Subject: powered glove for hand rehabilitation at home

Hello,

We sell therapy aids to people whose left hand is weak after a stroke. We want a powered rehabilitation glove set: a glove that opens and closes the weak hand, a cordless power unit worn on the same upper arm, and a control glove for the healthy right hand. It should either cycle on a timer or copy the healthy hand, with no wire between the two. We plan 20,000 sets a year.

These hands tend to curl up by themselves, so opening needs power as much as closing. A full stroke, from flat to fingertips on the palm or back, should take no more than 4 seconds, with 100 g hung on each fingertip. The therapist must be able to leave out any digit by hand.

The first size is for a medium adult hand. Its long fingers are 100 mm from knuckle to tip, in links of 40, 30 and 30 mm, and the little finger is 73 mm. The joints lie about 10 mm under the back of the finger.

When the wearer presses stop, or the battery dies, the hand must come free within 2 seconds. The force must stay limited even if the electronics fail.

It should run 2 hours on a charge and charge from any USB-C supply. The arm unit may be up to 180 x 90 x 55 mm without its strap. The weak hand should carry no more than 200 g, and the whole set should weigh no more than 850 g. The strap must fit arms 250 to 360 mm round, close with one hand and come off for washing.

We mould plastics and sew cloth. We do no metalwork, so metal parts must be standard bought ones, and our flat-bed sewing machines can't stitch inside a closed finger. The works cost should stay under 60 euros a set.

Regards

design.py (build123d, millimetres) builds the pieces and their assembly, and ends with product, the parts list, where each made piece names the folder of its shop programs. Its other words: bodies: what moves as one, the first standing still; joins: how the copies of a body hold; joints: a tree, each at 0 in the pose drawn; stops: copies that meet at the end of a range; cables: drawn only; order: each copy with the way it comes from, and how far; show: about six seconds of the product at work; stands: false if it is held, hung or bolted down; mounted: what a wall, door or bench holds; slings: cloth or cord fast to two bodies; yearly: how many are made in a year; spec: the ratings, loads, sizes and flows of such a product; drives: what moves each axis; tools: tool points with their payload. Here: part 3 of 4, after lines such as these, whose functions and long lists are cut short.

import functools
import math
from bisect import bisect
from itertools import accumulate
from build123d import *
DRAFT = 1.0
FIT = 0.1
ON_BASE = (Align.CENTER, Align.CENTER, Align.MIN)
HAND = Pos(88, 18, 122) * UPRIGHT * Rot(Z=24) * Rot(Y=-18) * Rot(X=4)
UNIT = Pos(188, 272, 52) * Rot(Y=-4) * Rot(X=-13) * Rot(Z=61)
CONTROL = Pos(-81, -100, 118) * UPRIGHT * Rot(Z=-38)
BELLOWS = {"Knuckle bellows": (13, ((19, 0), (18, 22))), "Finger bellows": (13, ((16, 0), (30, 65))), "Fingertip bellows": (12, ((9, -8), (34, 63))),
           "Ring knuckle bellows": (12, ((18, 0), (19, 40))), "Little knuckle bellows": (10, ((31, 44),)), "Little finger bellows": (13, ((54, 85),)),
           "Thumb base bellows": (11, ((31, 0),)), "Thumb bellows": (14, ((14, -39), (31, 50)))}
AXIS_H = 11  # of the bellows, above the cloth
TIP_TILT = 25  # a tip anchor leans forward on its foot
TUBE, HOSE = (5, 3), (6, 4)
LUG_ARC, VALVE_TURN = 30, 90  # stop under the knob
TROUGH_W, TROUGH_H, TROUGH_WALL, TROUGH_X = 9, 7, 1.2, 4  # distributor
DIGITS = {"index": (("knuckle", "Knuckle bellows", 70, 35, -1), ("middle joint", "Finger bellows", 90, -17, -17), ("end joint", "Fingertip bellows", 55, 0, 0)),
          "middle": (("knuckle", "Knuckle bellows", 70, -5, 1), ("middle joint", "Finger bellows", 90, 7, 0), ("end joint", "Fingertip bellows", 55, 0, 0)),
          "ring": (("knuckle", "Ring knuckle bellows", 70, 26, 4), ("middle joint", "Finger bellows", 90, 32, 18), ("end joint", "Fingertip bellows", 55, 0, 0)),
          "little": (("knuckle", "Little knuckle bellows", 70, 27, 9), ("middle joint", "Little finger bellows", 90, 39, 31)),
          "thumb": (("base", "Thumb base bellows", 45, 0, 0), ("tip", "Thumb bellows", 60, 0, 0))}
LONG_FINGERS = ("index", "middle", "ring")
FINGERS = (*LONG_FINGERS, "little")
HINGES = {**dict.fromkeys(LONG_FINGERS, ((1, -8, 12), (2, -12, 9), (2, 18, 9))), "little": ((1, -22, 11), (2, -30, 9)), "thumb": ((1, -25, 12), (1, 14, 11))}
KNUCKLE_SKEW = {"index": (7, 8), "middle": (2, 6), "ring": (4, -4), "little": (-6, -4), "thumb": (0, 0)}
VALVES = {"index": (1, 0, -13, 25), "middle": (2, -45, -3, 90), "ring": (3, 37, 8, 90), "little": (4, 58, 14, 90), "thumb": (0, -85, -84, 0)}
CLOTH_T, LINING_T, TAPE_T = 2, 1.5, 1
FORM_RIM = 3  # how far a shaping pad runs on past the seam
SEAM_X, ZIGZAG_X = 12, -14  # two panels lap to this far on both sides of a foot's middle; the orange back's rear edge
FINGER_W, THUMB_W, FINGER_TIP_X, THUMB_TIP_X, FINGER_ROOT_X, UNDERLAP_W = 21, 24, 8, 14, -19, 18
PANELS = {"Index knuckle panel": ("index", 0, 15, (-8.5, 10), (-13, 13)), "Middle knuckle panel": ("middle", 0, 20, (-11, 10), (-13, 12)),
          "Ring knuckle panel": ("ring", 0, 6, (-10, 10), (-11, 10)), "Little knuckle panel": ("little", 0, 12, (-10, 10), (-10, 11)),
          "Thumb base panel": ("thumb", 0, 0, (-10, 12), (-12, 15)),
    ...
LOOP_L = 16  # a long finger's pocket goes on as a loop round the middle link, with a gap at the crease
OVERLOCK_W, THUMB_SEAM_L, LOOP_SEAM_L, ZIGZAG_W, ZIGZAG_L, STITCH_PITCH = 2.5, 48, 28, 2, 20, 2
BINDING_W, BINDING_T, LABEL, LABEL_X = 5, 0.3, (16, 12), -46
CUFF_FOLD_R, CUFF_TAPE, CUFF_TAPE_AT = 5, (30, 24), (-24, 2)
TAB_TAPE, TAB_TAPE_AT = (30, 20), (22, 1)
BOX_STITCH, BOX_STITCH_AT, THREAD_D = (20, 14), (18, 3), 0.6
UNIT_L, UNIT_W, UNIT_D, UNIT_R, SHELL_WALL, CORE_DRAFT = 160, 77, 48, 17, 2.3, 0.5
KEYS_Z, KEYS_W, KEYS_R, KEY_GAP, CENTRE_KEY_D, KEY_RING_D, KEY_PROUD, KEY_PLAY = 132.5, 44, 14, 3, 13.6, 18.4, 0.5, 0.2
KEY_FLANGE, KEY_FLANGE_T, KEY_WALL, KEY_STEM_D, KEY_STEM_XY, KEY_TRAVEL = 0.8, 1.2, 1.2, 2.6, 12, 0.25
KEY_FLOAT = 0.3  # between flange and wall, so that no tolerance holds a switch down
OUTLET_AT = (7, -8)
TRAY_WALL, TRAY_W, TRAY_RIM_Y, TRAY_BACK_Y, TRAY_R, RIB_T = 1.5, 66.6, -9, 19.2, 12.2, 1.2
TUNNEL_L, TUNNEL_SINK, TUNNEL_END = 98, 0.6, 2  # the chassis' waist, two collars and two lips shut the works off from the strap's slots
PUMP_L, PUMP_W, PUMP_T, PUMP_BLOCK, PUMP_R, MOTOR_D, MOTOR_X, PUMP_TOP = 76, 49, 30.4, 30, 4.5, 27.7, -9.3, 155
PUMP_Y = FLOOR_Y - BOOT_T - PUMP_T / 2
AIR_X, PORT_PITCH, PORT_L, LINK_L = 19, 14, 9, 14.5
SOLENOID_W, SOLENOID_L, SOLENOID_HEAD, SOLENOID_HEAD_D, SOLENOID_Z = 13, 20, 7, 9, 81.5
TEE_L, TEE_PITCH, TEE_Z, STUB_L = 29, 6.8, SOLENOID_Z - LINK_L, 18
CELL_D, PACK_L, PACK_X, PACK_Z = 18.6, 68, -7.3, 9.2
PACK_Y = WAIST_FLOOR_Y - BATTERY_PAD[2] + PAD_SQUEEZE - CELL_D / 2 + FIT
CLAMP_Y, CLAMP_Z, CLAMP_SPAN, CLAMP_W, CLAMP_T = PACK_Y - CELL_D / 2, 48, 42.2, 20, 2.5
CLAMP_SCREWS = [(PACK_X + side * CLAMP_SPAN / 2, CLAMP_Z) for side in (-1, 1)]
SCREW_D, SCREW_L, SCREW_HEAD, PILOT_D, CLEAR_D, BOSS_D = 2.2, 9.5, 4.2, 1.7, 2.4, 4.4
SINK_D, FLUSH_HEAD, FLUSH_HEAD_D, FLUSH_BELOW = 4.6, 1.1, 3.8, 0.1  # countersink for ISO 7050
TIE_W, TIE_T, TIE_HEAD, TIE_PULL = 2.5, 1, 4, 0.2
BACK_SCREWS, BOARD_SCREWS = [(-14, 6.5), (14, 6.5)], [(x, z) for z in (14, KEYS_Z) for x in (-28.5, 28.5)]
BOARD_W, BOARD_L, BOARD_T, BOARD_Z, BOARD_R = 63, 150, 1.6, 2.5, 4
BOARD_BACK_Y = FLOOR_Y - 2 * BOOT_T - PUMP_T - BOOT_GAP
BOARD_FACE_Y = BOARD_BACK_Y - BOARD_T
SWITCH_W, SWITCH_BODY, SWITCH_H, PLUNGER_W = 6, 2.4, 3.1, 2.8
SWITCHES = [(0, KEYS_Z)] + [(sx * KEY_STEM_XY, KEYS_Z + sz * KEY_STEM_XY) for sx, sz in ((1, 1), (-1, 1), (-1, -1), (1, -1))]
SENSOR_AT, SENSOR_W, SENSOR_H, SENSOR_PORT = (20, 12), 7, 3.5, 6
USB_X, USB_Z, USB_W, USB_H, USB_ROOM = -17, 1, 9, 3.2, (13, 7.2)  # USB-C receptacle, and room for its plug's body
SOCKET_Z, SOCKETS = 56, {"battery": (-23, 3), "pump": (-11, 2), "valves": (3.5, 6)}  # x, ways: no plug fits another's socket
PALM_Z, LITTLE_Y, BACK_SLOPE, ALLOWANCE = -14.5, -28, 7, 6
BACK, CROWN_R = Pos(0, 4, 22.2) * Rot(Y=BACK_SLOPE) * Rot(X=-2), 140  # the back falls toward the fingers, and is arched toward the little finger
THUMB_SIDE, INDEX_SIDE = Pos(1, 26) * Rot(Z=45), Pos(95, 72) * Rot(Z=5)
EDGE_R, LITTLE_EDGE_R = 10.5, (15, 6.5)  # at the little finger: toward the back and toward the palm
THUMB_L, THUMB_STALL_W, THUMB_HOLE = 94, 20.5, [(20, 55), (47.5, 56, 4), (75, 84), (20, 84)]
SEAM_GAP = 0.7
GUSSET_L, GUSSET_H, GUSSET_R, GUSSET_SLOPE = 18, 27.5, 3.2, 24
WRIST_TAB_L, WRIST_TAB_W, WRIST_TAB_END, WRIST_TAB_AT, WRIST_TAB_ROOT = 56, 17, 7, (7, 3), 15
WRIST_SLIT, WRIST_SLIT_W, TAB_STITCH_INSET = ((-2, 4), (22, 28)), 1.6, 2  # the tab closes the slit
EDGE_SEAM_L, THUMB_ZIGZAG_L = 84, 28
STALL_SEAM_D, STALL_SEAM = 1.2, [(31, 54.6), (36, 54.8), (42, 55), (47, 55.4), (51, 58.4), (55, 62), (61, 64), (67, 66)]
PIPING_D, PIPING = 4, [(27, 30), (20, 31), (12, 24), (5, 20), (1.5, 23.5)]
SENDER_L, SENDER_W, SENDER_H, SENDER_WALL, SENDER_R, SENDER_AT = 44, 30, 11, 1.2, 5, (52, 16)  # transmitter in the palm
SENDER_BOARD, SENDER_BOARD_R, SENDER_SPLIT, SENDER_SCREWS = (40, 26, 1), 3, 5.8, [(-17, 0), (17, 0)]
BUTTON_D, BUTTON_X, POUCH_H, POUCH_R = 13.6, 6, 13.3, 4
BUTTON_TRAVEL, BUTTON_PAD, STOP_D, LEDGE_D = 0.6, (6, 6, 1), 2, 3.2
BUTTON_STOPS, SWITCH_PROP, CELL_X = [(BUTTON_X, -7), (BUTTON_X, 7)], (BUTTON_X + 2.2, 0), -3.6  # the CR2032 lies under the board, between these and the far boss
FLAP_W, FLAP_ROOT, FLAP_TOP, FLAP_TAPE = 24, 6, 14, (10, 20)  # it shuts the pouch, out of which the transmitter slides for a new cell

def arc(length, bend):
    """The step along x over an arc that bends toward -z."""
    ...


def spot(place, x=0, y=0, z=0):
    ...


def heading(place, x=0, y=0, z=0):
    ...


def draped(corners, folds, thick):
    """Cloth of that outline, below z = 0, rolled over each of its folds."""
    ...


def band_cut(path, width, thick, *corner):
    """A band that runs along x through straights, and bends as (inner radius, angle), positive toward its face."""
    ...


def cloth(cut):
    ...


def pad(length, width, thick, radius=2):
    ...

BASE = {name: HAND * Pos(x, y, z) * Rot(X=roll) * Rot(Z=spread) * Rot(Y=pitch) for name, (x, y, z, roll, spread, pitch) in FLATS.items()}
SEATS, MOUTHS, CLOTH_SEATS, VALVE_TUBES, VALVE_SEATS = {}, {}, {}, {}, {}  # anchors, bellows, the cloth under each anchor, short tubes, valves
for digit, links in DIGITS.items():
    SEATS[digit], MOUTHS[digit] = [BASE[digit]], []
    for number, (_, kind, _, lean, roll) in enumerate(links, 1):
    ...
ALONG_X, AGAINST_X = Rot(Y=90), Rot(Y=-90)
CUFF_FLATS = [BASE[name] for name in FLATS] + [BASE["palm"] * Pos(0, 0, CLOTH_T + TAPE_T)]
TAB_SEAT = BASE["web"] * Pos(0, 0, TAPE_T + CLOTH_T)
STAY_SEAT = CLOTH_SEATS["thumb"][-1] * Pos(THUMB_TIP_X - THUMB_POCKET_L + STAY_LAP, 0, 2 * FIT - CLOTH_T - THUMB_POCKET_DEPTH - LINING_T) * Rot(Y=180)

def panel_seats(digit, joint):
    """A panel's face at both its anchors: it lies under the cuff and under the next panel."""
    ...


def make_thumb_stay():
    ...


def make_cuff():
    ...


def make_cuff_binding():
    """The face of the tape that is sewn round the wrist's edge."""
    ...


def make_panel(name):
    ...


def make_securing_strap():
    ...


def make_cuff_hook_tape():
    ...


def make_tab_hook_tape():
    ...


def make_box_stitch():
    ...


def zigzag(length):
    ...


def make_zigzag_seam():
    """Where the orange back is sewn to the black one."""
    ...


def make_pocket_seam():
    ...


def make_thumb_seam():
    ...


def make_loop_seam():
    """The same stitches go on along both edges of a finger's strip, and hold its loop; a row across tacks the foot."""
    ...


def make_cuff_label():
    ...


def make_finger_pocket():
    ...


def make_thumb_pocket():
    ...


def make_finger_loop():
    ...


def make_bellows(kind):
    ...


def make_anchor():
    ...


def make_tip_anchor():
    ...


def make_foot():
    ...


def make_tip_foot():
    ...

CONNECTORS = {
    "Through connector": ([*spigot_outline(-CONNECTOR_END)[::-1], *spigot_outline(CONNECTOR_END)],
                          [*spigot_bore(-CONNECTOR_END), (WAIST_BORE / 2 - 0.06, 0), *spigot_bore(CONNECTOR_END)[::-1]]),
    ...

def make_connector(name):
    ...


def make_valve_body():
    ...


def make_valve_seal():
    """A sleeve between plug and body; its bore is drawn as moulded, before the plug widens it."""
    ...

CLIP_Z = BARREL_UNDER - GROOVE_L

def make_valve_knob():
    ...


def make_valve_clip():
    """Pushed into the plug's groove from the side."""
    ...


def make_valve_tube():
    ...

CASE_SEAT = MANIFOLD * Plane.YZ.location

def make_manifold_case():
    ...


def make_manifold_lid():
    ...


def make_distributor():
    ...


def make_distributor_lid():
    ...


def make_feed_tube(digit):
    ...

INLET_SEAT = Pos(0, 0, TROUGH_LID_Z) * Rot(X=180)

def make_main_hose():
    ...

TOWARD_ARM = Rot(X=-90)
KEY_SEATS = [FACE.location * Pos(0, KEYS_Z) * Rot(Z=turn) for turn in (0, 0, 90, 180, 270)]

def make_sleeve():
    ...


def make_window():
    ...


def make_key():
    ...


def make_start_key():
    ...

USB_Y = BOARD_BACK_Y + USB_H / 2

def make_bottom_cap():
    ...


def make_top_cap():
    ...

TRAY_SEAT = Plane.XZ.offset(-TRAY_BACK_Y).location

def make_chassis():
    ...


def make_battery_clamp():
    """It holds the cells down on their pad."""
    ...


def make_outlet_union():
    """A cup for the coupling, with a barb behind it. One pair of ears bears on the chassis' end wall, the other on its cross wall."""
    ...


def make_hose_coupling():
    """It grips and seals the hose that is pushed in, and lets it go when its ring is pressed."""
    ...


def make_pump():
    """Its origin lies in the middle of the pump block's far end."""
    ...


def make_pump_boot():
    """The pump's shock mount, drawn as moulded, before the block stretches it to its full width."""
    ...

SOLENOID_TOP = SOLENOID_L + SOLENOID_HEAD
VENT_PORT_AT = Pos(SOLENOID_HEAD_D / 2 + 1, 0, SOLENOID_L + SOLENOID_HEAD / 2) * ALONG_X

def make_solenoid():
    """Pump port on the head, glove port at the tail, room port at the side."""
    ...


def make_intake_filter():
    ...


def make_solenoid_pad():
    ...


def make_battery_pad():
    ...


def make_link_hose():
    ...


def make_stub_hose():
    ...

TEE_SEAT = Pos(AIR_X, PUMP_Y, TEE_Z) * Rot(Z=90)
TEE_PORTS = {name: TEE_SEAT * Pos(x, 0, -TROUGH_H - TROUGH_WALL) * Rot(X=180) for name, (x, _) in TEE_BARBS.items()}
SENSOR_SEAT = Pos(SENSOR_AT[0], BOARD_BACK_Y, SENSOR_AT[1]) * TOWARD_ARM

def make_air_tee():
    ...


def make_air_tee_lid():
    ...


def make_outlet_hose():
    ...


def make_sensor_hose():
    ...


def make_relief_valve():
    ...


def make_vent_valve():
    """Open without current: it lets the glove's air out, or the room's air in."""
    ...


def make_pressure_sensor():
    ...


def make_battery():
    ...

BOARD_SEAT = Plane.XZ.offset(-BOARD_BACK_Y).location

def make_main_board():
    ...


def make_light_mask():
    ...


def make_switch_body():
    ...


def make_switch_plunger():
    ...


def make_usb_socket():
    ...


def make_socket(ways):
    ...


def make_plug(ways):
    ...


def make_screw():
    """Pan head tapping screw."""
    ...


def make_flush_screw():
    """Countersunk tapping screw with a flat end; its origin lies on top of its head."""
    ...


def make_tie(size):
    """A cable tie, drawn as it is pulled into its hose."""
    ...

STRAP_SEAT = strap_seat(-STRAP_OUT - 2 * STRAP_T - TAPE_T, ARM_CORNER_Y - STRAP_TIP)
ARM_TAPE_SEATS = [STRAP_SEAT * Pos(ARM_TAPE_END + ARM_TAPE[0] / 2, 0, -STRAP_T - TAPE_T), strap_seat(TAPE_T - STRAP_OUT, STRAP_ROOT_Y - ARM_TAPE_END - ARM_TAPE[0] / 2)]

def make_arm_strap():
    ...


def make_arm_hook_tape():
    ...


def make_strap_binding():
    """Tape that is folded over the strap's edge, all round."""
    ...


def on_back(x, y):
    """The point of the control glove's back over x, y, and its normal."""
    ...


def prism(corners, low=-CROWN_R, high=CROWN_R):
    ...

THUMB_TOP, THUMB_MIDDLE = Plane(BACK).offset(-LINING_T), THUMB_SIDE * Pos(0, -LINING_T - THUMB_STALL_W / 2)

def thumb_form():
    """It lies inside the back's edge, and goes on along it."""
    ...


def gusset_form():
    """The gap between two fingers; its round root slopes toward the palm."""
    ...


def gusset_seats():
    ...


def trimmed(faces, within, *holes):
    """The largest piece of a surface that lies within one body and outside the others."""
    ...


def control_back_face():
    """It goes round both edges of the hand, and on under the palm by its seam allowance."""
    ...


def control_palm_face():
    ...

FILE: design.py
def thumb_stall_face():
    """It reaches under the edge of the thumb's hole, and is closed by a butted seam along its top."""
    (x0, y0), (x1, y1, _), *_ = THUMB_HOLE
    end = spot(INDEX_SIDE, y=-ALLOWANCE / 2)
    beyond = prism([(x0, y0 - ALLOWANCE), (x1, y1 - ALLOWANCE, THUMB_STALL_W), (end.X, end.Y), (end.X, 2 * end.Y), (x0, 2 * end.Y)])
    seam = THUMB_MIDDLE * prism([(0, -SEAM_GAP / 2), (2 * THUMB_L, -SEAM_GAP / 2), (2 * THUMB_L, SEAM_GAP / 2), (0, SEAM_GAP / 2)], 0)
    return trimmed(thumb_form().faces().sort_by(Axis((0, 0, 0), heading(THUMB_SIDE, 1)))[1:-1], beyond, seam)


def gusset_face():
    height = prism([(x, y) for x, y in ((-GUSSET_L, -GUSSET_L), (GUSSET_L, -GUSSET_L), (GUSSET_L, GUSSET_L), (-GUSSET_L, GUSSET_L))], -GUSSET_H)
    return trimmed(gusset_form().faces(), height.split(Plane(Rot(Y=BACK_SLOPE)), Keep.BOTTOM))


def panel(face, thick):
    with BuildPart() as piece:
        add(Solid.thicken(face, -thick))
    return piece.part


def make_control_back():
    return panel(control_back_face(), LINING_T)


def make_control_palm():
    return panel(control_palm_face(), LINING_T)


def make_thumb_stall():
    return panel(thumb_stall_face(), LINING_T)


def make_gusset():
    return panel(gusset_face(), TAPE_T)


def wrist_tab_cut():
    end = WRIST_TAB_END
    width = WRIST_TAB_L - 2 * end - 1
    corners = [(0, -WRIST_TAB_W / 2, 2), (WRIST_TAB_L, -WRIST_TAB_W / 2, end), (WRIST_TAB_L, WRIST_TAB_W / 2, end), (0, WRIST_TAB_W / 2, 2)]
    return corners, [(Pos(end), math.degrees(width / (CROWN_R + CLOTH_T / 2)), CROWN_R, width)], CLOTH_T


def make_wrist_tab():
    return cloth(wrist_tab_cut())


def cord(points, diameter):
    path = Edge.make_spline(points)
    with BuildPart() as piece:
        with BuildSketch(Plane(path @ 0, z_dir=path % 0)):
            Circle(diameter / 2)
        sweep(path=path)
    return piece.part


def along_back(places, diameter):
    return [point + normal * (diameter / 2 - 0.2) for point, normal in (on_back(x, y) for x, y in places)]


def make_wrist_piping():
    """It binds the slit, and the wrist's edge from there down the thumb's side."""
    side = [spot(THUMB_SIDE, 0, PIPING_D / 2 - 0.2, PALM_Z + k * EDGE_R) for k in (2, 1.5, 1)]
    return cord([*along_back(PIPING, PIPING_D), *side], PIPING_D)


def make_stall_seam():
    return cord(along_back(STALL_SEAM, STALL_SEAM_D), STALL_SEAM_D)


def make_edge_seam():
    return zigzag(EDGE_SEAM_L)


def make_thumb_zigzag():
    return zigzag(THUMB_ZIGZAG_L)


def make_tab_stitch():
    _, [(_, angle, radius, _)], thick = wrist_tab_cut()
    with BuildPart() as stitch:
        add(Pos(0, 0, THREAD_D / 2) * draped(*band_cut([WRIST_TAB_END, (radius + thick, -angle), WRIST_TAB_END], WRIST_TAB_W, THREAD_D / 2)))
        with BuildSketch():
            with Locations((WRIST_TAB_L / 2, 0)):
                for inset, mode in ((TAB_STITCH_INSET, Mode.ADD), (TAB_STITCH_INSET + THREAD_D, Mode.SUBTRACT)):
                    RectangleRounded(WRIST_TAB_L - 2 * inset, WRIST_TAB_W - 2 * inset, WRIST_TAB_END - inset, mode=mode)
        extrude(amount=WRIST_TAB_W, both=True, mode=Mode.INTERSECT)
    return stitch.part


# The transmitter's pieces share a frame: its back on z = 0, the button toward +z.
def sender_outline(inset, z):
    with BuildSketch(Plane.XY.offset(z)) as outline:
        RectangleRounded(SENDER_L - 2 * inset, SENDER_W - 2 * inset, SENDER_R - inset)
    return outline.sketch


SENDER_BOARD_TOP = SENDER_SPLIT + SENDER_BOARD[2]
BUTTON_FLANGE_Z, BUTTON_ROOF_Z = SENDER_H - SENDER_WALL - SENDER_BOARD_TOP - KEY_FLANGE_T - KEY_FLOAT, SWITCH_H + BUTTON_PAD[2]

def make_transmitter_base():
    with BuildPart() as base:
        extrude(sender_outline(0, SENDER_SPLIT), -SENDER_SPLIT, taper=DRAFT)
        extrude(sender_outline(SENDER_WALL, SENDER_SPLIT), SENDER_WALL - SENDER_SPLIT, taper=DRAFT, mode=Mode.SUBTRACT)
        with Locations(*[(x, y, SENDER_WALL) for x, y in SENDER_SCREWS]):
            Cone(BOSS_D / 2 + 0.1, BOSS_D / 2, SENDER_SPLIT - SENDER_WALL, align=ON_BASE)
        with Locations(*[(x, y, SENDER_WALL) for x, y in (*BUTTON_STOPS, SWITCH_PROP)]):  # the board lies on these, round and under its switch
            Cone(LEDGE_D / 2 + 0.1, LEDGE_D / 2, SENDER_SPLIT - SENDER_WALL, align=ON_BASE)
        with Locations(*[(x, y, SENDER_SPLIT) for x, y in BUTTON_STOPS]):
            Cone(STOP_D / 2 + 0.05, STOP_D / 2, SENDER_BOARD[2] + BUTTON_FLANGE_Z - BUTTON_TRAVEL, align=ON_BASE)
        with Locations(*SENDER_SCREWS):
            Hole(PILOT_D / 2)
    return base.part


def make_transmitter_lid():
    roof = SENDER_H - SENDER_WALL
    with BuildPart() as lid:
        extrude(sender_outline(0, SENDER_SPLIT), SENDER_H - SENDER_SPLIT, taper=DRAFT)
        fillet(lid.faces().sort_by(Axis.Z)[-1].edges(), 1)
        extrude(sender_outline(SENDER_WALL, SENDER_SPLIT), roof - SENDER_SPLIT, taper=DRAFT, mode=Mode.SUBTRACT)
        with Locations((BUTTON_X, 0)):
            Hole(BUTTON_D / 2 + KEY_PLAY)
        with Locations(*[(x, y, SENDER_BOARD_TOP) for x, y in SENDER_SCREWS]):
            Cylinder(BOSS_D / 2 + 0.2, roof - SENDER_BOARD_TOP, align=ON_BASE)
        with Locations(*[(x, y, SENDER_H) for x, y in SENDER_SCREWS]):
            CounterSinkHole(CLEAR_D / 2, SINK_D / 2, SENDER_H, 90)
    return lid.part


def make_palm_button():
    """The closing fingers press it through the pouch. Its origin lies on the board, under its switch."""
    rim, top = BUTTON_D / 2, BUTTON_ROOF_Z + KEY_WALL
    with BuildPart() as button:
        with BuildSketch(Plane.XZ):
            Polygon((0, BUTTON_ROOF_Z), (rim - KEY_WALL - FIT / 2, BUTTON_ROOF_Z), (rim - KEY_WALL, BUTTON_FLANGE_Z), (rim + KEY_FLANGE, BUTTON_FLANGE_Z),
                    (rim + KEY_FLANGE, BUTTON_FLANGE_Z + KEY_FLANGE_T), (rim, BUTTON_FLANGE_Z + KEY_FLANGE_T), (rim - FIT / 2, top), (0, top), align=None)
        revolve(axis=Axis.Z)
        fillet(button.faces().sort_by(Axis.Z)[-1].edges(), 0.5)
    return button.part


def make_button_pad():
    return pad(*BUTTON_PAD)


def make_transmitter_board():
    with BuildPart() as board:
        with BuildSketch():
            RectangleRounded(*SENDER_BOARD[:2], SENDER_BOARD_R)
        extrude(amount=SENDER_BOARD[2])
        with Locations(*SENDER_SCREWS, *BUTTON_STOPS):
            Hole(CLEAR_D / 2)
    return board.part


def pouch_form(wall=0.0):
    """It runs on past the mouth, which faces the wrist."""
    with BuildPart() as pouch:
        with Locations((-POUCH_R, 0, -FORM_RIM)):
            Box(SENDER_L + 2 * (2 + POUCH_R - wall), SENDER_W + 2 * (2 - wall), POUCH_H + FORM_RIM - wall, align=ON_BASE)
        fillet(pouch.edges().filter_by_position(Axis.Z, 0, POUCH_H), POUCH_R - wall)
    return pouch.part


POUCH_MOUTH_X = -SENDER_L / 2 - 1


def make_transmitter_pouch():
    with BuildPart() as pouch:
        add(pouch_form())
        add(pouch_form(TAPE_T), mode=Mode.SUBTRACT)
        with Locations((POUCH_MOUTH_X, 0)):
            Box(2 * SENDER_L, 2 * SENDER_W, 2 * SENDER_H, align=(Align.MIN, Align.CENTER, Align.MIN), mode=Mode.INTERSECT)
    return pouch.part


def pouch_flap_cut():
    return band_cut([FLAP_ROOT, (TAPE_T, 90), POUCH_H - 2 * TAPE_T, (TAPE_T, -90), FLAP_TOP], FLAP_W, TAPE_T, 2)


def make_pouch_flap():
    return cloth(pouch_flap_cut())


def make_flap_hook_tape():
    return pad(*FLAP_TAPE, TAPE_T)


# ======== Where each copy stands ========

def copies(piece, count, first=1):
    return [f"{piece}-{number}" for number in range(first, first + count)]


def way(place, x=0, y=0, z=0):
    return [round(v, 4) for v in heading(place, x, y, z)]


def at(place, x=0, y=0, z=0):
    return [round(v, 3) for v in spot(place, x, y, z)]


LINKS = [(digit, k) for digit, links in DIGITS.items() for k in range(len(links))]  # each joint, with the anchor behind it
MIDDLES = [(digit, k) for digit, k in LINKS if k]
ON_AXIS = Pos(0, 0, AXIS_H) * ALONG_X
POCKET_SEATS = {digit: CLOTH_SEATS[digit][-1] * Pos(0, 0, -CLOTH_T) for digit in DIGITS}
PANEL_OF = {(digit, joint): name for name, (digit, joint, *_) in PANELS.items()} | {(digit, 2): "Fingertip panel" for digit in LONG_FINGERS}
LOOP_SEATS = [SEATS[digit][2] * Plane((SEAM_X - LOOP_L / 2, FINGER_W / 2, -CLOTH_T), x_dir=(0, 0, -1), z_dir=(0, 1, 0)).location for digit in LONG_FINGERS]
BELLOWS_OF = {(digit, k): DIGITS[digit][k][1] for digit, k in LINKS}

PUMP_SEAT = UNIT * Pos(0, PUMP_Y, PUMP_TOP)
SOLENOID_SEATS = [UNIT * Pos(AIR_X, PUMP_Y + side * PORT_PITCH / 2, SOLENOID_Z) for side in (1, -1)]  # A on the pump's outlet, B on its inlet
PACK_SEAT = UNIT * Pos(PACK_X, PACK_Y, PACK_Z)
SOCKET_SEATS = {name: UNIT * Pos(x, BOARD_BACK_Y, SOCKET_Z) for name, (x, _) in SOCKETS.items()}
SENDER_SEAT = CONTROL * Pos(*SENDER_AT, PALM_Z - LINING_T) * Rot(X=180)
SWITCH_SEATS = [*(UNIT * BOARD_SEAT * Pos(x, z, BOARD_T) for x, z in SWITCHES), SENDER_SEAT * Pos(BUTTON_X, 0, SENDER_BOARD_TOP)]
SCREW_SEATS = [UNIT * Pos(x, y, z) * Rot(X=90) for screws, y in ((BOARD_SCREWS, BOARD_FACE_Y), (CLAMP_SCREWS, CLAMP_Y - CLAMP_T)) for x, z in screws]
FLUSH_SEATS = [*(UNIT * Pos(x, UNIT_D / 2 - FLUSH_BELOW, z) * TOWARD_ARM for x, z in BACK_SCREWS), *(SENDER_SEAT * Pos(x, y, SENDER_H - FLUSH_BELOW) for x, y in SENDER_SCREWS)]
EDGE_SEAM_SEAT = CONTROL * Plane((EDGE_SEAM_L / 2 + STITCH_PITCH, LITTLE_Y, PALM_Z + LITTLE_EDGE_R[1] + ZIGZAG_W), x_dir=(0, 0, 1), z_dir=(0, -1, 0)).location
THUMB_ZIGZAG_SEAT = CONTROL * Plane(Axis(spot(THUMB_MIDDLE, THUMB_L - THUMB_ZIGZAG_L / 2), (0, 0, 1)).intersect(THUMB_TOP),
                                    x_dir=THUMB_TOP.z_dir.cross(THUMB_TOP.z_dir.cross(heading(THUMB_MIDDLE, y=1))), z_dir=THUMB_TOP.z_dir).location


def wrist_tab_seat():
    point, normal = on_back(*WRIST_TAB_AT)
    run = WRIST_TAB_ROOT - WRIST_TAB_END
    crown = Location(Plane(point, x_dir=Vector(1, 0, 0).cross(normal), z_dir=normal))
    return CONTROL * crown * Pos(0, 0, CLOTH_T) * arc(run, math.degrees(run / (CROWN_R + CLOTH_T))).inverse() * Pos(-WRIST_TAB_END)


def placed_panels(name):
    panel = make_panel(name)
    return [panel_seats(digit, k)[0] * panel for digit, k in LINKS if PANEL_OF[digit, k] == name]


def placed_bellows(kind):
    bellows = make_bellows(kind)
    return [MOUTHS[digit][k] * bellows for digit, k in LINKS if BELLOWS_OF[digit, k] == kind]


def placed(piece, places):
    return [place * piece for place in places]


if __name__ == "__main__":
    anchor_seats, tip_seats = [SEATS[digit][k] for digit, k in LINKS], [SEATS[digit][-1] for digit in DIGITS]
    assembly = Compound(children=[
        CUFF_FLATS[0] * make_cuff(),  # Cuff-1
        CUFF_FLATS[0] * Pos(0, 0, BINDING_T) * make_cuff_binding(),  # Cuff binding-1
        BASE["index"] * Pos(LABEL_X, 0, -CLOTH_T - BINDING_T) * make_cuff_label(),  # Cuff label-1
        CUFF_FLATS[0] * Pos(*CUFF_TAPE_AT) * make_cuff_hook_tape(),  # Cuff hook tape-1
        TAB_SEAT * make_securing_strap(),  # Securing strap-1
        BASE["web"] * Pos(*TAB_TAPE_AT) * make_tab_hook_tape(),  # Tab hook tape-1
        TAB_SEAT * Pos(*BOX_STITCH_AT) * make_box_stitch(),  # Box stitch-1
        *placed_panels("Index knuckle panel"),  # Index knuckle panel
        *placed_panels("Middle knuckle panel"),  # Middle knuckle panel
        *placed_panels("Ring knuckle panel"),  # Ring knuckle panel
        *placed_panels("Little knuckle panel"),  # Little knuckle panel
        *placed_panels("Thumb base panel"),  # Thumb base panel
        *placed_panels("Index panel"),  # Index panel
        *placed_panels("Middle panel"),  # Middle panel
        *placed_panels("Ring panel"),  # Ring panel
        *placed_panels("Fingertip panel"),  # Fingertip panel
        *placed_panels("Little finger panel"),  # Little finger panel
        *placed_panels("Thumb panel"),  # Thumb panel
        *placed(make_finger_pocket(), [POCKET_SEATS[digit] for digit in FINGERS]),  # Finger pocket
        POCKET_SEATS["thumb"] * make_thumb_pocket(),  # Thumb pocket-1
        STAY_SEAT * make_thumb_stay(),  # Thumb stay-1
        *placed(make_finger_loop(), LOOP_SEATS),  # Finger loop
        *placed(make_pocket_seam(), [CLOTH_SEATS[digit][-1] for digit in FINGERS]),  # Pocket seam
        *placed(make_loop_seam(), [SEATS[digit][2] * Pos(LOOP_SEAM_L / 2 - SEAM_X) for digit in LONG_FINGERS]),  # Loop seam
        CLOTH_SEATS["thumb"][-1] * make_thumb_seam(),  # Thumb seam-1
        *placed(make_zigzag_seam(), [SEATS[digit][1] * Pos(ZIGZAG_X + ZIGZAG_W / 2) for digit in DIGITS]),  # Zigzag seam
        *placed(make_foot(), anchor_seats),  # Foot
        *placed(make_tip_foot(), tip_seats),  # Tip foot
        *placed(make_anchor(), anchor_seats),  # Anchor
        *placed(make_tip_anchor(), tip_seats),  # Tip anchor
        *placed(make_connector("Inlet connector"), [BASE[digit] * ON_AXIS for digit in DIGITS]),  # Inlet connector
        *placed(make_connector("Through connector"), [SEATS[digit][k] * ON_AXIS for digit, k in MIDDLES]),  # Through connector
        *placed(make_connector("Blind connector"), [seat * ON_AXIS for seat in tip_seats]),  # Blind connector
        *placed_bellows("Knuckle bellows"),  # Knuckle bellows
        *placed_bellows("Finger bellows"),  # Finger bellows
        *placed_bellows("Fingertip bellows"),  # Fingertip bellows
        *placed_bellows("Ring knuckle bellows"),  # Ring knuckle bellows
        *placed_bellows("Little knuckle bellows"),  # Little knuckle bellows
        *placed_bellows("Little finger bellows"),  # Little finger bellows
        *placed_bellows("Thumb base bellows"),  # Thumb base bellows
        *placed_bellows("Thumb bellows"),  # Thumb bellows
        *placed(make_valve_tube(), VALVE_TUBES.values()),  # Valve tube
        *placed(make_valve_body(), VALVE_SEATS.values()),  # Valve body
        *placed(make_valve_seal(), VALVE_SEATS.values()),  # Valve seal
        *placed(make_valve_knob(), [VALVE_SEATS[digit] * Rot(Z=VALVES[digit][3]) for digit in DIGITS]),  # Valve knob
        *placed(make_valve_clip(), [seat * Pos(0, 0, CLIP_Z) for seat in VALVE_SEATS.values()]),  # Valve clip
        CASE_SEAT * make_feed_tube("index"),  # Index tube-1
        CASE_SEAT * make_feed_tube("middle"),  # Middle tube-1
        CASE_SEAT * make_feed_tube("ring"),  # Ring tube-1
        CASE_SEAT * make_feed_tube("little"),  # Little tube-1
        CASE_SEAT * make_feed_tube("thumb"),  # Thumb tube-1
        CASE_SEAT * make_manifold_case(),  # Manifold case-1
        CASE_SEAT * make_manifold_lid(),  # Manifold lid-1
        CASE_SEAT * Pos(0, 0, TROUGH_X) * make_distributor(),  # Distributor-1
        CASE_SEAT * Pos(0, 0, TROUGH_X - TROUGH_H) * make_distributor_lid(),  # Distributor lid-1
        CASE_SEAT * make_main_hose(),  # Main hose-1
        CASE_SEAT * INLET_SEAT * Pos(0, 0, TIE_HEAD / 2 + FIT) * make_tie(HOSE),  # Hose tie-1
        UNIT * make_sleeve(),  # Housing-1
        UNIT * make_window(),  # Window-1
        UNIT * make_bottom_cap(),  # Bottom cap-1
        UNIT * Pos(0, 0, UNIT_L) * Rot(Y=180) * make_top_cap(),  # Top cap-1
        UNIT * KEY_SEATS[0] * make_start_key(),  # Start key-1
        *placed(make_key(), [UNIT * seat for seat in KEY_SEATS[1:]]),  # Key
        UNIT * STRAP_SEAT * make_arm_strap(),  # Arm strap-1
        *placed(make_arm_hook_tape(), [UNIT * seat for seat in ARM_TAPE_SEATS]),  # Arm hook tape
        UNIT * STRAP_SEAT * make_strap_binding(),  # Strap binding-1
        UNIT * TRAY_SEAT * make_chassis(),  # Chassis-1
        PUMP_SEAT * make_pump(),  # Pump-1
        PUMP_SEAT * make_pump_boot(),  # Pump boot-1
        *placed(make_solenoid(), SOLENOID_SEATS),  # Solenoid valve
        SOLENOID_SEATS[1] * VENT_PORT_AT * make_intake_filter(),  # Intake filter-1
        SOLENOID_SEATS[1] * Pos(0, -PORT_PITCH / 2, SOLENOID_L / 2) * Rot(X=90) * make_solenoid_pad(),  # Solenoid pad-1
        *placed(make_link_hose(), [seat * Pos(0, 0, z) for seat in SOLENOID_SEATS for z in (SOLENOID_TOP, -LINK_L)]),  # Link hose
        UNIT * TEE_SEAT * make_air_tee(),  # Air tee-1
        UNIT * TEE_SEAT * Pos(0, 0, -TROUGH_H) * make_air_tee_lid(),  # Air tee lid-1
        *placed(make_stub_hose(), [UNIT * TEE_PORTS[name] for name in ("relief", "vent")]),  # Stub hose
        UNIT * TEE_PORTS["relief"] * Pos(0, 0, STUB_L) * make_relief_valve(),  # Relief valve-1
        UNIT * TEE_PORTS["vent"] * Pos(0, 0, STUB_L) * make_vent_valve(),  # Vent valve-1
        UNIT * make_outlet_hose(),  # Outlet hose-1
        UNIT * make_sensor_hose(),  # Sensor hose-1
        UNIT * Pos(*OUTLET_AT) * make_outlet_union(),  # Outlet union-1
        UNIT * Pos(*OUTLET_AT) * make_hose_coupling(),  # Hose coupling-1
        UNIT * SENSOR_SEAT * Pos(0, 0, SENSOR_H + SENSOR_PORT / 2) * Rot(Z=90) * make_tie(TUBE),  # Sensor tie-1
        PACK_SEAT * make_battery(),  # Battery-1
        UNIT * TRAY_SEAT * Pos(PACK_X, CLAMP_Z + 3, TRAY_WALL + TUNNEL_SINK) * make_battery_pad(),  # Battery pad-1
        UNIT * TRAY_SEAT * Pos(PACK_X, CLAMP_Z, TRAY_BACK_Y - CLAMP_Y) * make_battery_clamp(),  # Battery clamp-1
        UNIT * BOARD_SEAT * make_main_board(),  # Main board-1
        UNIT * BOARD_SEAT * Pos(0, 0, BOARD_T) * make_light_mask(),  # Light mask-1
        *placed(make_switch_body(), SWITCH_SEATS),  # Key switch
        *placed(make_switch_plunger(), SWITCH_SEATS),  # Key switch plunger
        UNIT * SENSOR_SEAT * make_pressure_sensor(),  # Pressure sensor-1
        UNIT * Pos(USB_X, USB_Y, USB_Z) * make_usb_socket(),  # USB socket-1
        SOCKET_SEATS["battery"] * make_socket(3),  # Battery socket-1
        SOCKET_SEATS["battery"] * make_plug(3),  # Battery plug-1
        SOCKET_SEATS["pump"] * make_socket(2),  # Load socket-1
        SOCKET_SEATS["pump"] * make_plug(2),  # Load plug-1
        SOCKET_SEATS["valves"] * make_socket(6),  # Valve socket-1
        SOCKET_SEATS["valves"] * make_plug(6),  # Valve plug-1
        *placed(make_screw(), SCREW_SEATS),  # Screw
        *placed(make_flush_screw(), FLUSH_SEATS),  # Flush screw
        CONTROL * make_control_back(),  # Control back-1
        CONTROL * make_control_palm(),  # Control palm-1
        CONTROL * make_thumb_stall(),  # Thumb stall-1
        THUMB_ZIGZAG_SEAT * make_thumb_zigzag(),  # Thumb zigzag-1
        EDGE_SEAM_SEAT * make_edge_seam(),  # Edge seam-1
        *placed(make_gusset(), [CONTROL * seat for seat in gusset_seats()]),  # Gusset
        wrist_tab_seat() * make_wrist_tab(),  # Wrist tab-1
        CONTROL * make_wrist_piping(),  # Wrist piping-1
        wrist_tab_seat() * make_tab_stitch(),  # Tab stitch-1
        CONTROL * make_stall_seam(),  # Stall seam-1
        SENDER_SEAT * make_transmitter_pouch(),  # Transmitter pouch-1
        SENDER_SEAT * Pos(POUCH_MOUTH_X - 2 * TAPE_T - FLAP_ROOT, 0, TAPE_T) * make_pouch_flap(),  # Pouch flap-1
        SENDER_SEAT * Pos(POUCH_MOUTH_X + FLAP_TOP - FLAP_TAPE[0] / 2, 0, POUCH_H) * make_flap_hook_tape(),  # Flap hook tape-1
        SENDER_SEAT * make_transmitter_base(),  # Transmitter base-1
        SENDER_SEAT * Pos(0, 0, SENDER_SPLIT) * make_transmitter_board(),  # Transmitter board-1
        SWITCH_SEATS[-1] * make_palm_button(),  # Palm button-1
        SWITCH_SEATS[-1] * Pos(0, 0, SWITCH_H) * make_button_pad(),  # Button pad-1
        SENDER_SEAT * make_transmitter_lid(),  # Transmitter lid-1
    ])


# ======== The product ========

ORANGE, BLACK, GREY = "#f59a2e fabric", "#17171a fabric", "#b9b9bd fabric"
WHITE, JET, CHARCOAL, HOSE_BLACK = "#f4f3f0 plastic", "#0c0c0e plastic", "#3d3f45 plastic", "#141416 rubber"
MADE = {  # material and finish
    "Cuff": ("fabric", BLACK), "Cuff hook tape": ("fabric", BLACK), "Securing strap": ("fabric", ORANGE), "Tab hook tape": ("fabric", BLACK),
    **{name: ("fabric", ORANGE if joint else BLACK) for name, (_, joint, *_) in PANELS.items()},
    **{name: ("fabric", ORANGE) for name in ("Finger pocket", "Thumb pocket", "Finger loop", "Thumb stay")},
    **{name: ("ABS", WHITE) for name in ("Foot", "Tip foot", "Anchor", "Tip anchor")},
    **{name: ("ABS", JET) for name in CONNECTORS},
    **{name: ("TPU", "#1d1d20 plastic") for name in BELLOWS},
    "Valve body": ("PC", JET), "Valve seal": ("silicone", "#d8dcdf rubber"), "Valve knob": ("acetal (POM)", "#ff9a0a plastic"), "Valve clip": ("acetal (POM)", JET),
    **{name: ("ABS", "#2b2b2e plastic") for name in ("Manifold case", "Manifold lid")},
    **{name: ("ABS", WHITE) for name in ("Distributor", "Distributor lid", "Air tee", "Air tee lid")},
    "Housing": ("ABS", CHARCOAL), "Window": ("acrylic", "#060608 plastic"), "Bottom cap": ("ABS", JET), "Top cap": ("ABS", JET),
    "Start key": ("ABS", CHARCOAL), "Key": ("ABS", CHARCOAL), "Arm strap": ("fabric", BLACK), "Arm hook tape": ("fabric", BLACK),
    "Chassis": ("ABS", "#8a8d92 plastic"), "Battery clamp": ("ABS", "#8a8d92 plastic"), "Outlet union": ("acetal (POM)", JET),
    "Light mask": ("ABS", JET), "Pump boot": ("silicone", "#d8dcdf rubber"),
    "Solenoid pad": ("foam", "dark grey foam"), "Battery pad": ("foam", "dark grey foam"), "Main board": ("FR4", "green"),
    **{name: ("fabric", "#26262a fabric") for name in ("Control back", "Control palm", "Thumb stall", "Transmitter pouch", "Pouch flap", "Flap hook tape")},
    "Gusset": ("fabric", GREY), "Wrist tab": ("fabric", "#1b1d24 fabric"),
    "Transmitter base": ("ABS", JET), "Transmitter lid": ("ABS", JET), "Palm button": ("ABS", CHARCOAL), "Button pad": ("rubber EPDM", HOSE_BLACK), "Transmitter board": ("FR4", "green")}
FEED_TUBES = {digit: f"{digit.capitalize()} tube" for digit in DIGITS}
BOUGHT = {  # what is ordered, material, finish, grams
    **{name: ("polyester sewing thread", "fabric", "#d9781a fabric", None) for name in ("Box stitch", "Pocket seam", "Loop seam", "Thumb seam", "Zigzag seam")},
    **{name: ("polyester sewing thread", "fabric", "#3a3c42 fabric", None) for name in ("Tab stitch", "Stall seam", "Edge seam", "Thumb zigzag")},
    **{name: ("binding tape 12 mm", "fabric", "#222226 fabric", None) for name in ("Cuff binding", "Strap binding")},
    "Wrist piping": ("piping cord 4 mm", "fabric", GREY, None), "Cuff label": ("label tape 12 mm", "fabric", "#ececec fabric", None),
    **{name: ("polyurethane tube 5 x 3", "TPU", HOSE_BLACK, None) for name in ("Valve tube", *FEED_TUBES.values())},
    "Main hose": ("polyurethane hose 6 x 4", "TPU", HOSE_BLACK, None),
    **{name: ("polyurethane hose 6 x 4", "TPU", "#e3e6e8 rubber", None) for name in ("Link hose", "Outlet hose")},
    **{name: ("polyurethane tube 5 x 3", "TPU", "#e3e6e8 rubber", None) for name in ("Sensor hose", "Stub hose")},
    **{name: ("cable tie 2.5 x 100, trimmed", "PA6", WHITE, None) for name in ("Sensor tie", "Hose tie")},
    "Hose coupling": ("push-in cartridge for 6 mm hose, 10 mm seat, -100 kPa to 1 MPa", "acetal (POM)", JET, 1.5),
    "Flush screw": (f"countersunk tapping screw ISO 7050 ST{SCREW_D} x {SCREW_L} F", "cold-heading steel C10C", "blackened steel", None),
    "Pump": ("diaphragm air pump 12 V 5 W, 3 L/min, +200 / -70 kPa", "PA6", "#b8bcc0 plastic", 140),
    "Solenoid valve": ("solenoid air valve 3/2, 12 V 1.5 W", "steel DC01", "zinc steel", 16),
    "Vent valve": ("solenoid exhaust valve 2/2, normally open, 12 V 0.5 W, -70 to 150 kPa", "steel DC01", "zinc steel", 6),
    "Intake filter": ("foam intake filter cap", "foam", "#d9c58a foam", None),
    "Relief valve": ("spring relief valve 120 kPa", "acetal (POM)", WHITE, 1.5),
    "Battery": ("lithium-ion battery pack 2 x 18650, 3.7 V 6000 mAh, with protection and thermistor 10k B3950", "PVC", "#2a62c4 plastic", 100),
    "Key switch": ("tactile switch 6 x 6 x 3.1, sprung", "PA6", JET, 0.2), "Key switch plunger": ("tactile switch 6 x 6 x 3.1, sprung", "PA6", WHITE, 0.05),
    "Pressure sensor": ("pressure sensor XGZP6859D, -100 to 200 kPa", "PPS-GF40", JET, 0.5),
    "USB socket": ("USB-C receptacle, 6 pin, 5 V", "stainless steel 304", "stainless steel 304", 0.8),
    "Battery socket": ("JST XH socket S3B-XH-SM4-TB", "PA6", WHITE, 0.6), "Battery plug": ("JST XH plug XHP-3", "PA6", WHITE, 0.3),
    "Load socket": ("JST PH socket S2B-PH-SM4-TB", "PA6", WHITE, 0.3), "Load plug": ("JST PH plug PHR-2", "PA6", WHITE, 0.1),
    "Valve socket": ("JST PH socket S6B-PH-SM4-TB", "PA6", WHITE, 0.7), "Valve plug": ("JST PH plug PHR-6", "PA6", WHITE, 0.3)}
pieces = {name: {"folder": name.lower().replace(" ", "_"), "material": material, "finish": finish} for name, (material, finish) in MADE.items()}
pieces |= {name: {"bought": what, "material": material, "finish": finish, **({"grams": grams} if grams else {})} for name, (what, material, finish, grams) in BOUGHT.items()}
for name in (*BELLOWS, "Valve tube", *FEED_TUBES.values(), "Main hose"):
    pieces[name]["flexible"] = True
pieces["Screw"] = {"bought": f"TAPPING {SCREW_D}x{SCREW_L}"}
pieces["Flush screw"]["threads"] = [{"male": True, "d": SCREW_D, "pitch": -0.8, "from": [0, 0, -FLUSH_HEAD], "to": [0, 0, -SCREW_L]}]


def numbered(piece_of):
    """The copy at each joint, counted by piece in the order of the digits."""
    return {link: f"{piece_of[link]}-{[piece_of[other] for other in LINKS[:LINKS.index(link) + 1]].count(piece_of[link])}" for link in LINKS}


def station_copies(digit, k):
    """Foot, connector and anchor at a digit's k-th place."""
    number = list(DIGITS).index(digit) + 1
    if k == len(DIGITS[digit]):
        return f"Tip foot-{number}", f"Blind connector-{number}", f"Tip anchor-{number}"
    connector = f"Through connector-{MIDDLES.index((digit, k)) + 1}" if k else f"Inlet connector-{number}"
    return f"Foot-{LINKS.index((digit, k)) + 1}", connector, f"Anchor-{LINKS.index((digit, k)) + 1}"


def link_name(digit, k):
    return f"{digit} link {k}" if k else "hand"


BELLOWS_COPY, PANEL_COPY = numbered(BELLOWS_OF), numbered(PANEL_OF)
POCKET_COPY = dict(zip(DIGITS, [*copies("Finger pocket", 4), "Thumb pocket-1"]))
SEAM_COPY = dict(zip(DIGITS, [*copies("Pocket seam", 4), "Thumb seam-1"]))
LOOP_COPY, LOOP_SEAM_COPY = (dict(zip(LONG_FINGERS, copies(name, 3))) for name in ("Finger loop", "Loop seam"))
KEY_COPY = dict(zip(("start", "flexion", "time", "mode", "extension", "palm"), ["Start key-1", *copies("Key", 4), "Palm button-1"]))
PLUGGED = {f"{name} plug-1": f"{name} socket-1" for name in ("Battery", "Load", "Valve")}
STATIONS = [(digit, k) for digit, links in DIGITS.items() for k in range(len(links) + 1)]

# A bellows of 155 mm2 pushes with 15 N at 100 kPa and pulls with 9.2 N at -60 kPa, 20 to 23 mm above the finger's bone; its folds take 0.2 to 0.4 N a millimetre, and it bows.
# Rated: the least torque that is left, either way, in the middle third of the stroke. Peak: the same at the relief valve's 120 kPa or the pump's -70 kPa.
# The torque falls toward the end of each stroke: a middle joint is still drawn straight with 0.08 N m. The five chains hold 85 mL, a stroke of 3 s.
TORQUES = {"Knuckle bellows": (0.17, 0.21), "Finger bellows": (0.12, 0.14), "Fingertip bellows": (0.14, 0.16), "Ring knuckle bellows": (0.13, 0.16),
           "Little knuckle bellows": (0.1, 0.12), "Little finger bellows": (0.11, 0.13), "Thumb base bellows": (0.16, 0.21), "Thumb bellows": (0.1, 0.14)}
STROKE_S, BAR, RELIEF_BAR, RELIEF_N, HOSE_PUSH_N = 3, 1.0, 1.2, 19, 50
bodies, joints, joins, slings, drives, stops, straight, closed = {"hand": ["Cuff-1"]}, [], [], [], [], [], {}, {}

for digit, k in LINKS:
    name, kind, full, *_ = DIGITS[digit][k]
    name, arcs, last = f"{digit} {name}", BELLOWS[kind][1], k == len(DIGITS[digit]) - 1
    (near_foot, near_connector, _), (far_foot, far_connector, far_anchor) = station_copies(digit, k), station_copies(digit, k + 1)
    bent = max(sum(bend for _, bend in arcs) - TIP_TILT * last, 0)
    seat, ahead, depth = HINGES[digit][k]
    roll, yaw = (0, 0) if k else KNUCKLE_SKEW[digit]
    first_link = SEATS[digit][-1] * Rot(Y=-sum(bend for _, outer, *_ in DIGITS[digit][1:] for _, bend in BELLOWS[outer][1]))
    straight[name], closed[name] = -bent, full - bent
    bodies[link_name(digit, k + 1)] = [far_foot, far_connector, far_anchor, *([POCKET_COPY[digit], SEAM_COPY[digit]] if last else [BELLOWS_COPY[digit, k + 1], PANEL_COPY[digit, k + 1]])]
    joints.append({"name": name, "type": "hinge", "on": link_name(digit, k), "moves": link_name(digit, k + 1), "at": at(CLOTH_SEATS[digit][seat], ahead, 0, -depth),
                   "axis": way(first_link * Rot(X=roll) * Rot(Z=yaw), y=1), "range": [straight[name], closed[name]], "flexes": BELLOWS_COPY[digit, k]})
    drives.append({"joint": name, "by": [BELLOWS_COPY[digit, k], far_connector], "rated": TORQUES[kind][0], "peak": TORQUES[kind][1], "speed": round(full / STROKE_S)})
    slings.append([PANEL_COPY[digit, k], link_name(digit, k), link_name(digit, k + 1)])
    joins += [[BELLOWS_COPY[digit, k], near_connector, "press"], [BELLOWS_COPY[digit, k], far_connector, "press"],
              [PANEL_COPY[digit, k], PANEL_COPY[digit, k - 1] if k else "Cuff-1", "sew"], [near_foot, PANEL_COPY[digit, k] if k else "Cuff-1", "sew"]]
    if last:
        joins += [[part, PANEL_COPY[digit, k], "sew"] for part in (far_foot, POCKET_COPY[digit])] + [[SEAM_COPY[digit], part, "sew"] for part in (far_foot, POCKET_COPY[digit])]
for digit, loop in LOOP_COPY.items():
    bodies[link_name(digit, 2)] += [loop, LOOP_SEAM_COPY[digit]]
    joins += [[part, PANEL_COPY[digit, 2], "sew"] for part in (loop, LOOP_SEAM_COPY[digit])]
slings.append(["Thumb stay-1", "hand", link_name("thumb", 2)])
for digit, k in STATIONS:
    joins.append([station_copies(digit, k)[2], station_copies(digit, k)[0], "snap"])
for number, digit in enumerate(DIGITS, 1):
    valve, knob, turned_to = f"Valve body-{number}", f"Valve knob-{number}", VALVES[digit][3]
    bodies[f"{digit} knob"] = [knob, f"Valve clip-{number}"]
    joints.append({"name": f"{digit} valve", "type": "hinge", "on": "hand", "moves": f"{digit} knob", "at": at(VALVE_SEATS[digit]), "axis": way(VALVE_SEATS[digit], z=1),
                   "range": [-turned_to, VALVE_TURN - turned_to], "holds_by": [knob, f"Valve seal-{number}"]})
    stops += [{"joint": f"{digit} valve", "at": end, "between": [knob, valve]} for end in joints[-1]["range"]]
    bodies[link_name(digit, 1)].append(f"Zigzag seam-{number}")
    joins += [[f"Zigzag seam-{number}", PANEL_COPY[digit, 1], "sew"], [f"Valve clip-{number}", knob, "snap"],
              [f"Valve seal-{number}", valve, "press"], [f"Valve tube-{number}", f"Inlet connector-{number}", "press"], [f"Valve tube-{number}", valve, "press"],
              [f"{FEED_TUBES[digit]}-1", valve, "press"], [f"{FEED_TUBES[digit]}-1", "Distributor-1", "press"]]
for number, (name, copy) in enumerate(KEY_COPY.items(), 1):
    bodies[f"{name} key"] = [copy, f"Key switch plunger-{number}"]
    joints.append({"name": f"{name} key", "type": "slide", "on": "hand", "moves": f"{name} key", "at": at(SWITCH_SEATS[number - 1]), "axis": way(SWITCH_SEATS[number - 1], z=-1),
                   "range": [0, KEY_TRAVEL], "holds_by": [f"Key switch plunger-{number}", f"Key switch-{number}"]})
    joins.append([f"Key switch-{number}", "Transmitter board-1" if name == "palm" else "Main board-1", "solder"])
bodies["palm key"].append("Button pad-1")
# The welds are ultrasonic, drawn without their energy directors
# "glue" at the window, the light mask and the pads is adhesive film
# Hook tapes are sewn to one side and only lie on the loop face that they close on
# "linked": each end of the arm strap closes to a loop through the eye that a bar of the housing makes
joins += [
    ["Cuff hook tape-1", "Cuff-1", "sew"], ["Securing strap-1", "Cuff-1", "sew"], ["Tab hook tape-1", "Securing strap-1", "sew"], ["Box stitch-1", "Securing strap-1", "sew"],
    ["Cuff binding-1", "Cuff-1", "sew"], ["Cuff label-1", "Cuff-1", "sew"], ["Thumb stay-1", "Securing strap-1", "sew"], ["Thumb stay-1", "Thumb pocket-1", "sew"],
    ["Distributor lid-1", "Distributor-1", "weld"], ["Manifold lid-1", "Manifold case-1", "weld"], ["Air tee lid-1", "Air tee-1", "weld"], ["Top cap-1", "Housing-1", "weld"],
    ["Main hose-1", "Distributor lid-1", "press"], ["Hose tie-1", "Main hose-1", "clamp"], ["Main hose-1", "Hose coupling-1", "press"], ["Hose coupling-1", "Outlet union-1", "press"],
    ["Window-1", "Housing-1", "glue"], ["Button pad-1", "Palm button-1", "glue"],
    *([part, "Arm strap-1", "sew"] for part in (*copies("Arm hook tape", 2), "Strap binding-1")), ["Arm strap-1", "Housing-1", "linked"],
    ["Link hose-1", "Pump-1", "press"], ["Link hose-3", "Pump-1", "press"], ["Link hose-2", "Air tee-1", "press"], ["Link hose-4", "Air tee-1", "press"],
    *([link, f"Solenoid valve-{1 + k // 2}", "press"] for k, link in enumerate(copies("Link hose", 4))),
    ["Pump boot-1", "Pump-1", "press"], ["Intake filter-1", "Solenoid valve-2", "press"], ["Solenoid pad-1", "Solenoid valve-2", "glue"],
    *([stub, part, "press"] for stub, valve in zip(copies("Stub hose", 2), ("Relief valve-1", "Vent valve-1")) for part in (valve, "Air tee lid-1")),
    ["Outlet hose-1", "Air tee lid-1", "press"], ["Outlet hose-1", "Outlet union-1", "press"], ["Sensor hose-1", "Air tee lid-1", "press"], ["Sensor hose-1", "Pressure sensor-1", "press"],
    ["Sensor tie-1", "Sensor hose-1", "clamp"],
    ["Battery pad-1", "Chassis-1", "glue"], ["Battery-1", "Battery pad-1", "glue"], ["Light mask-1", "Main board-1", "glue"],
    *([part, "Main board-1", "solder"] for part in ("Pressure sensor-1", "USB socket-1", *PLUGGED.values())), *([plug, socket, "press"] for plug, socket in PLUGGED.items()),
    *([part, "Control back-1", "sew"] for part in ("Control palm-1", "Thumb stall-1", *copies("Gusset", 3), "Wrist tab-1", "Wrist piping-1", "Stall seam-1", "Edge seam-1")),
    *([gusset, "Control palm-1", "sew"] for gusset in copies("Gusset", 3)), ["Thumb zigzag-1", "Thumb stall-1", "sew"],
    ["Tab stitch-1", "Wrist tab-1", "sew"], ["Transmitter pouch-1", "Control palm-1", "sew"], ["Pouch flap-1", "Control palm-1", "sew"], ["Flap hook tape-1", "Pouch flap-1", "sew"]]


def put(names, place=None, travel=30, **toward):
    names = [names] if isinstance(names, str) else list(names)
    return {"put": names, "from": way(place, **toward), "travel": travel} if place else {"put": names}


def threaded(name):
    return {"put": [name], "in_place": "threaded"}


def tied(name):
    return {"put": [name], "in_place": "tied"}


def group(name, steps, place, travel, **toward):
    return [{"group": name, "steps": steps}, put(f"@{name}", place, travel, **toward)]


def along(names, *moves):
    """Put in by several straight moves, given from their place outward."""
    return {"put": [names] if isinstance(names, str) else names, "path": [[round(v, 3) for v in move] for move in moves]}


def chain(digit):
    """Each bellows takes its far connector aside, is pushed straight onto the barbs before it, and is bent down into the next foot. The chain is tried for leaks before the anchors close it."""
    steps = [put(station_copies(digit, 0)[1], BASE[digit], z=1)]
    for k, (near, far) in enumerate(zip(SEATS[digit], SEATS[digit][1:])):
        name = f"{digit} bellows {k + 1}"
        steps += [{"group": name, "steps": [put(BELLOWS_COPY[digit, k]), put(station_copies(digit, k + 1)[1], far, 10, x=1)]}, along(f"@{name}", heading(far, z=1) * 12, heading(near, x=1, z=1) * 40)]
    return steps


# The feet are stitched on while the back lies open; loops and pockets close it afterwards.
order = [put("Cuff-1"), tied("Cuff binding-1"), put("Cuff label-1", BASE["index"], x=-1), put("Cuff hook tape-1", CUFF_FLATS[0], 50, x=-1),
         *(put(PANEL_COPY[digit, k], CLOTH_SEATS[digit][k], 60, x=1, z=bool(k)) for digit, k in LINKS),
         *(put(f"Zigzag seam-{number}", SEATS[digit][1], z=1) for number, digit in enumerate(DIGITS, 1)),
         *(put(seam, SEATS[digit][2], z=1) for digit, seam in LOOP_SEAM_COPY.items()),
         *(put(station_copies(digit, k)[0], SEATS[digit][k], z=1) for digit, k in STATIONS),
         *(put(loop, SEATS[digit][2], 15, z=-1) for digit, loop in LOOP_COPY.items()),
         *(put(copy[digit], POCKET_SEATS[digit], 70, x=1) for digit in DIGITS for copy in (POCKET_COPY, SEAM_COPY)),
         *group("securing strap", [put("Securing strap-1"), put("Tab hook tape-1", TAB_SEAT, 40, x=-1), put("Box stitch-1", TAB_SEAT, z=1)], HAND, 120, x=8, y=-5, z=-3.3),
         put("Thumb stay-1", STAY_SEAT, z=1),
         *(step for digit in DIGITS for step in chain(digit)),
         *(put(station_copies(digit, k)[2], SEATS[digit][k], z=1) for digit, k in STATIONS)]
for number, digit in reversed(list(enumerate(DIGITS, 1))):
    parts = [put(f"Valve body-{number}"), put(f"Valve seal-{number}", VALVE_SEATS[digit], z=1), put(f"Valve knob-{number}", VALVE_SEATS[digit], z=1),
             put(f"Valve clip-{number}", VALVE_SEATS[digit], x=-1)]
    order += [put(f"Valve tube-{number}", BASE[digit], x=-1), *group(f"{digit} valve", parts, VALVE_SEATS[digit], 30, x=-1)]
order += [
    # Tubes and hose go onto their barbs in the open, and are tried for leaks; then case and lid are slid over them and welded.
    *group("manifold", [
        put("Distributor-1"), put("Distributor lid-1", CASE_SEAT, z=-1), *(put(f"{name}-1", CASE_SEAT, 10, z=1) for name in FEED_TUBES.values()),
        put("Main hose-1", CASE_SEAT, 10, z=-1), tied("Hose tie-1"), {"put": ["Manifold case-1"], "along": "Middle tube-1"}, {"put": ["Manifold lid-1"], "along": "Main hose-1"}], HAND, 60, x=-1),
    *group("pump unit", [
        put("Housing-1"), *(along(copy, heading(UNIT, y=1) * 8, heading(UNIT, z=1) * 60) for copy in ("Start key-1", *copies("Key", 4))), put("Top cap-1", UNIT, z=1),
        *group("works", [
            put("Chassis-1"), *(put(part, UNIT, 40, y=-1) for part in ("Battery pad-1", "Battery-1", "Battery clamp-1", copies("Screw", 2, 5))),
            *group("air module", [
                put("Pump-1"), put("Pump boot-1", UNIT, 40, z=1), put(["Link hose-1", "Link hose-3"], UNIT, 60, z=-1),
                put("Solenoid valve-1", UNIT, 60, z=-1), put("Solenoid valve-2", UNIT, 60, z=-1), put("Intake filter-1", UNIT, x=1), put("Solenoid pad-1", UNIT, y=-1),
                put(["Link hose-2", "Link hose-4"], UNIT, z=-1), *group("tee", [put("Air tee-1"), put("Air tee lid-1", UNIT, z=-1)], UNIT, 30, z=-1),
                *(put(part, UNIT, 70, z=-1) for part in (copies("Stub hose", 2), "Relief valve-1", "Vent valve-1", "Sensor hose-1", "Outlet hose-1")),
                *group("outlet", [put("Outlet union-1"), put("Hose coupling-1", UNIT, z=-1)], UNIT, 30, z=-1)], UNIT, 50, y=-1),
            # The plugs go in while the board is held 40 mm above the chassis, on the leads' loops. The sensor's hose is pushed on and tied through the notch in the open end.
            *group("main board", [
                put("Main board-1"), *(put([f"Key switch-{n}", f"Key switch plunger-{n}"], UNIT, y=-1) for n in range(1, 6)),
                put(["Pressure sensor-1", "USB socket-1", *PLUGGED.values()], UNIT, y=1), put("Light mask-1", UNIT, y=-1), put(PLUGGED, UNIT, z=1)], UNIT, 40, y=-1),
            tied("Sensor tie-1"), put(copies("Screw", 4), UNIT, y=-1), put("Bottom cap-1", UNIT, z=-1)], UNIT, 170, z=-1),
        put(copies("Flush screw", 2), UNIT, y=1), put("Window-1", UNIT, y=-1),
        {"group": "strap", "steps": [put("Arm strap-1"), tied("Strap binding-1"), put(copies("Arm hook tape", 2), UNIT, 100, z=1)]}, threaded("@strap")], UNIT, 100, z=1),
    *group("control glove", [
        put("Control back-1"), put("Thumb stall-1", CONTROL * THUMB_SIDE, 50, x=1), put(copies("Gusset", 3), CONTROL, x=1), put("Wrist tab-1", CONTROL, z=1), put("Edge seam-1", CONTROL, y=-1),
        *(put(part, CONTROL, z=1) for part in ("Thumb zigzag-1", "Tab stitch-1", "Wrist piping-1", "Stall seam-1")),
        *group("palm", [put("Control palm-1"), put("Transmitter pouch-1", SENDER_SEAT, z=1)], CONTROL, 30, z=-1),
        *group("transmitter", [put("Transmitter base-1"), put("Transmitter board-1", SENDER_SEAT, z=1), put(["Key switch-6", "Key switch plunger-6"], SENDER_SEAT, z=1),
                               *group("button", [put("Palm button-1"), put("Button pad-1", SENDER_SEAT, z=-1)], SENDER_SEAT, 30, z=1), put("Transmitter lid-1", SENDER_SEAT, z=1),
                               put(copies("Flush screw", 2, 3), SENDER_SEAT, z=1)], SENDER_SEAT, 80, x=-1),
        *group("flap", [put("Pouch flap-1"), put("Flap hook tape-1", SENDER_SEAT, z=-1)], SENDER_SEAT, 30, z=1)], CONTROL, 100, z=1)]


# Rails: the pack gives 3.7 V, 2.8 A at most, through its protection and a 4 A fuse; USB gives 5 V 0.8 A to the charger, or 0.5 A where the port offers under 1.5 A; a step-up converter makes 12 V 0.6 A, a regulator 3.3 V 0.1 A.
# Pump: 12 V 0.42 A, MOSFET Q1 with PWM, two wires to J2. Solenoids B and A: 12 V 0.125 A each, one at a time, Q2 and Q3. Vent valve: 12 V 0.04 A, Q4. Their six wires go to J3.
# Pack and thermistor: three wires to the socket BT1. Pressure sensor and keys lie on the board, at the controller's inputs.
# Stop: the start key toggles the flip-flop U8, whose MOSFET Q5 lies in the return of the pump and all three valves. The controller can clear it, but not set it.
# At a stop, a flat pack or a blown fuse the vent valve falls open, and the glove loses its pressure within a second.
# Control glove: a CR2032 cell, 3 V 15 mA while its palm switch sends by radio.
UP, DOWN, LEAD_PITCH = (0, 0, 1), (0, 0, -1), 2
LOW_LEAD_Y = CLAMP_Y - CLAMP_T - 0.9  # the leads' loops lie over the battery in two layers
HIGH_LEAD_Y = LOW_LEAD_Y - LEAD_PITCH
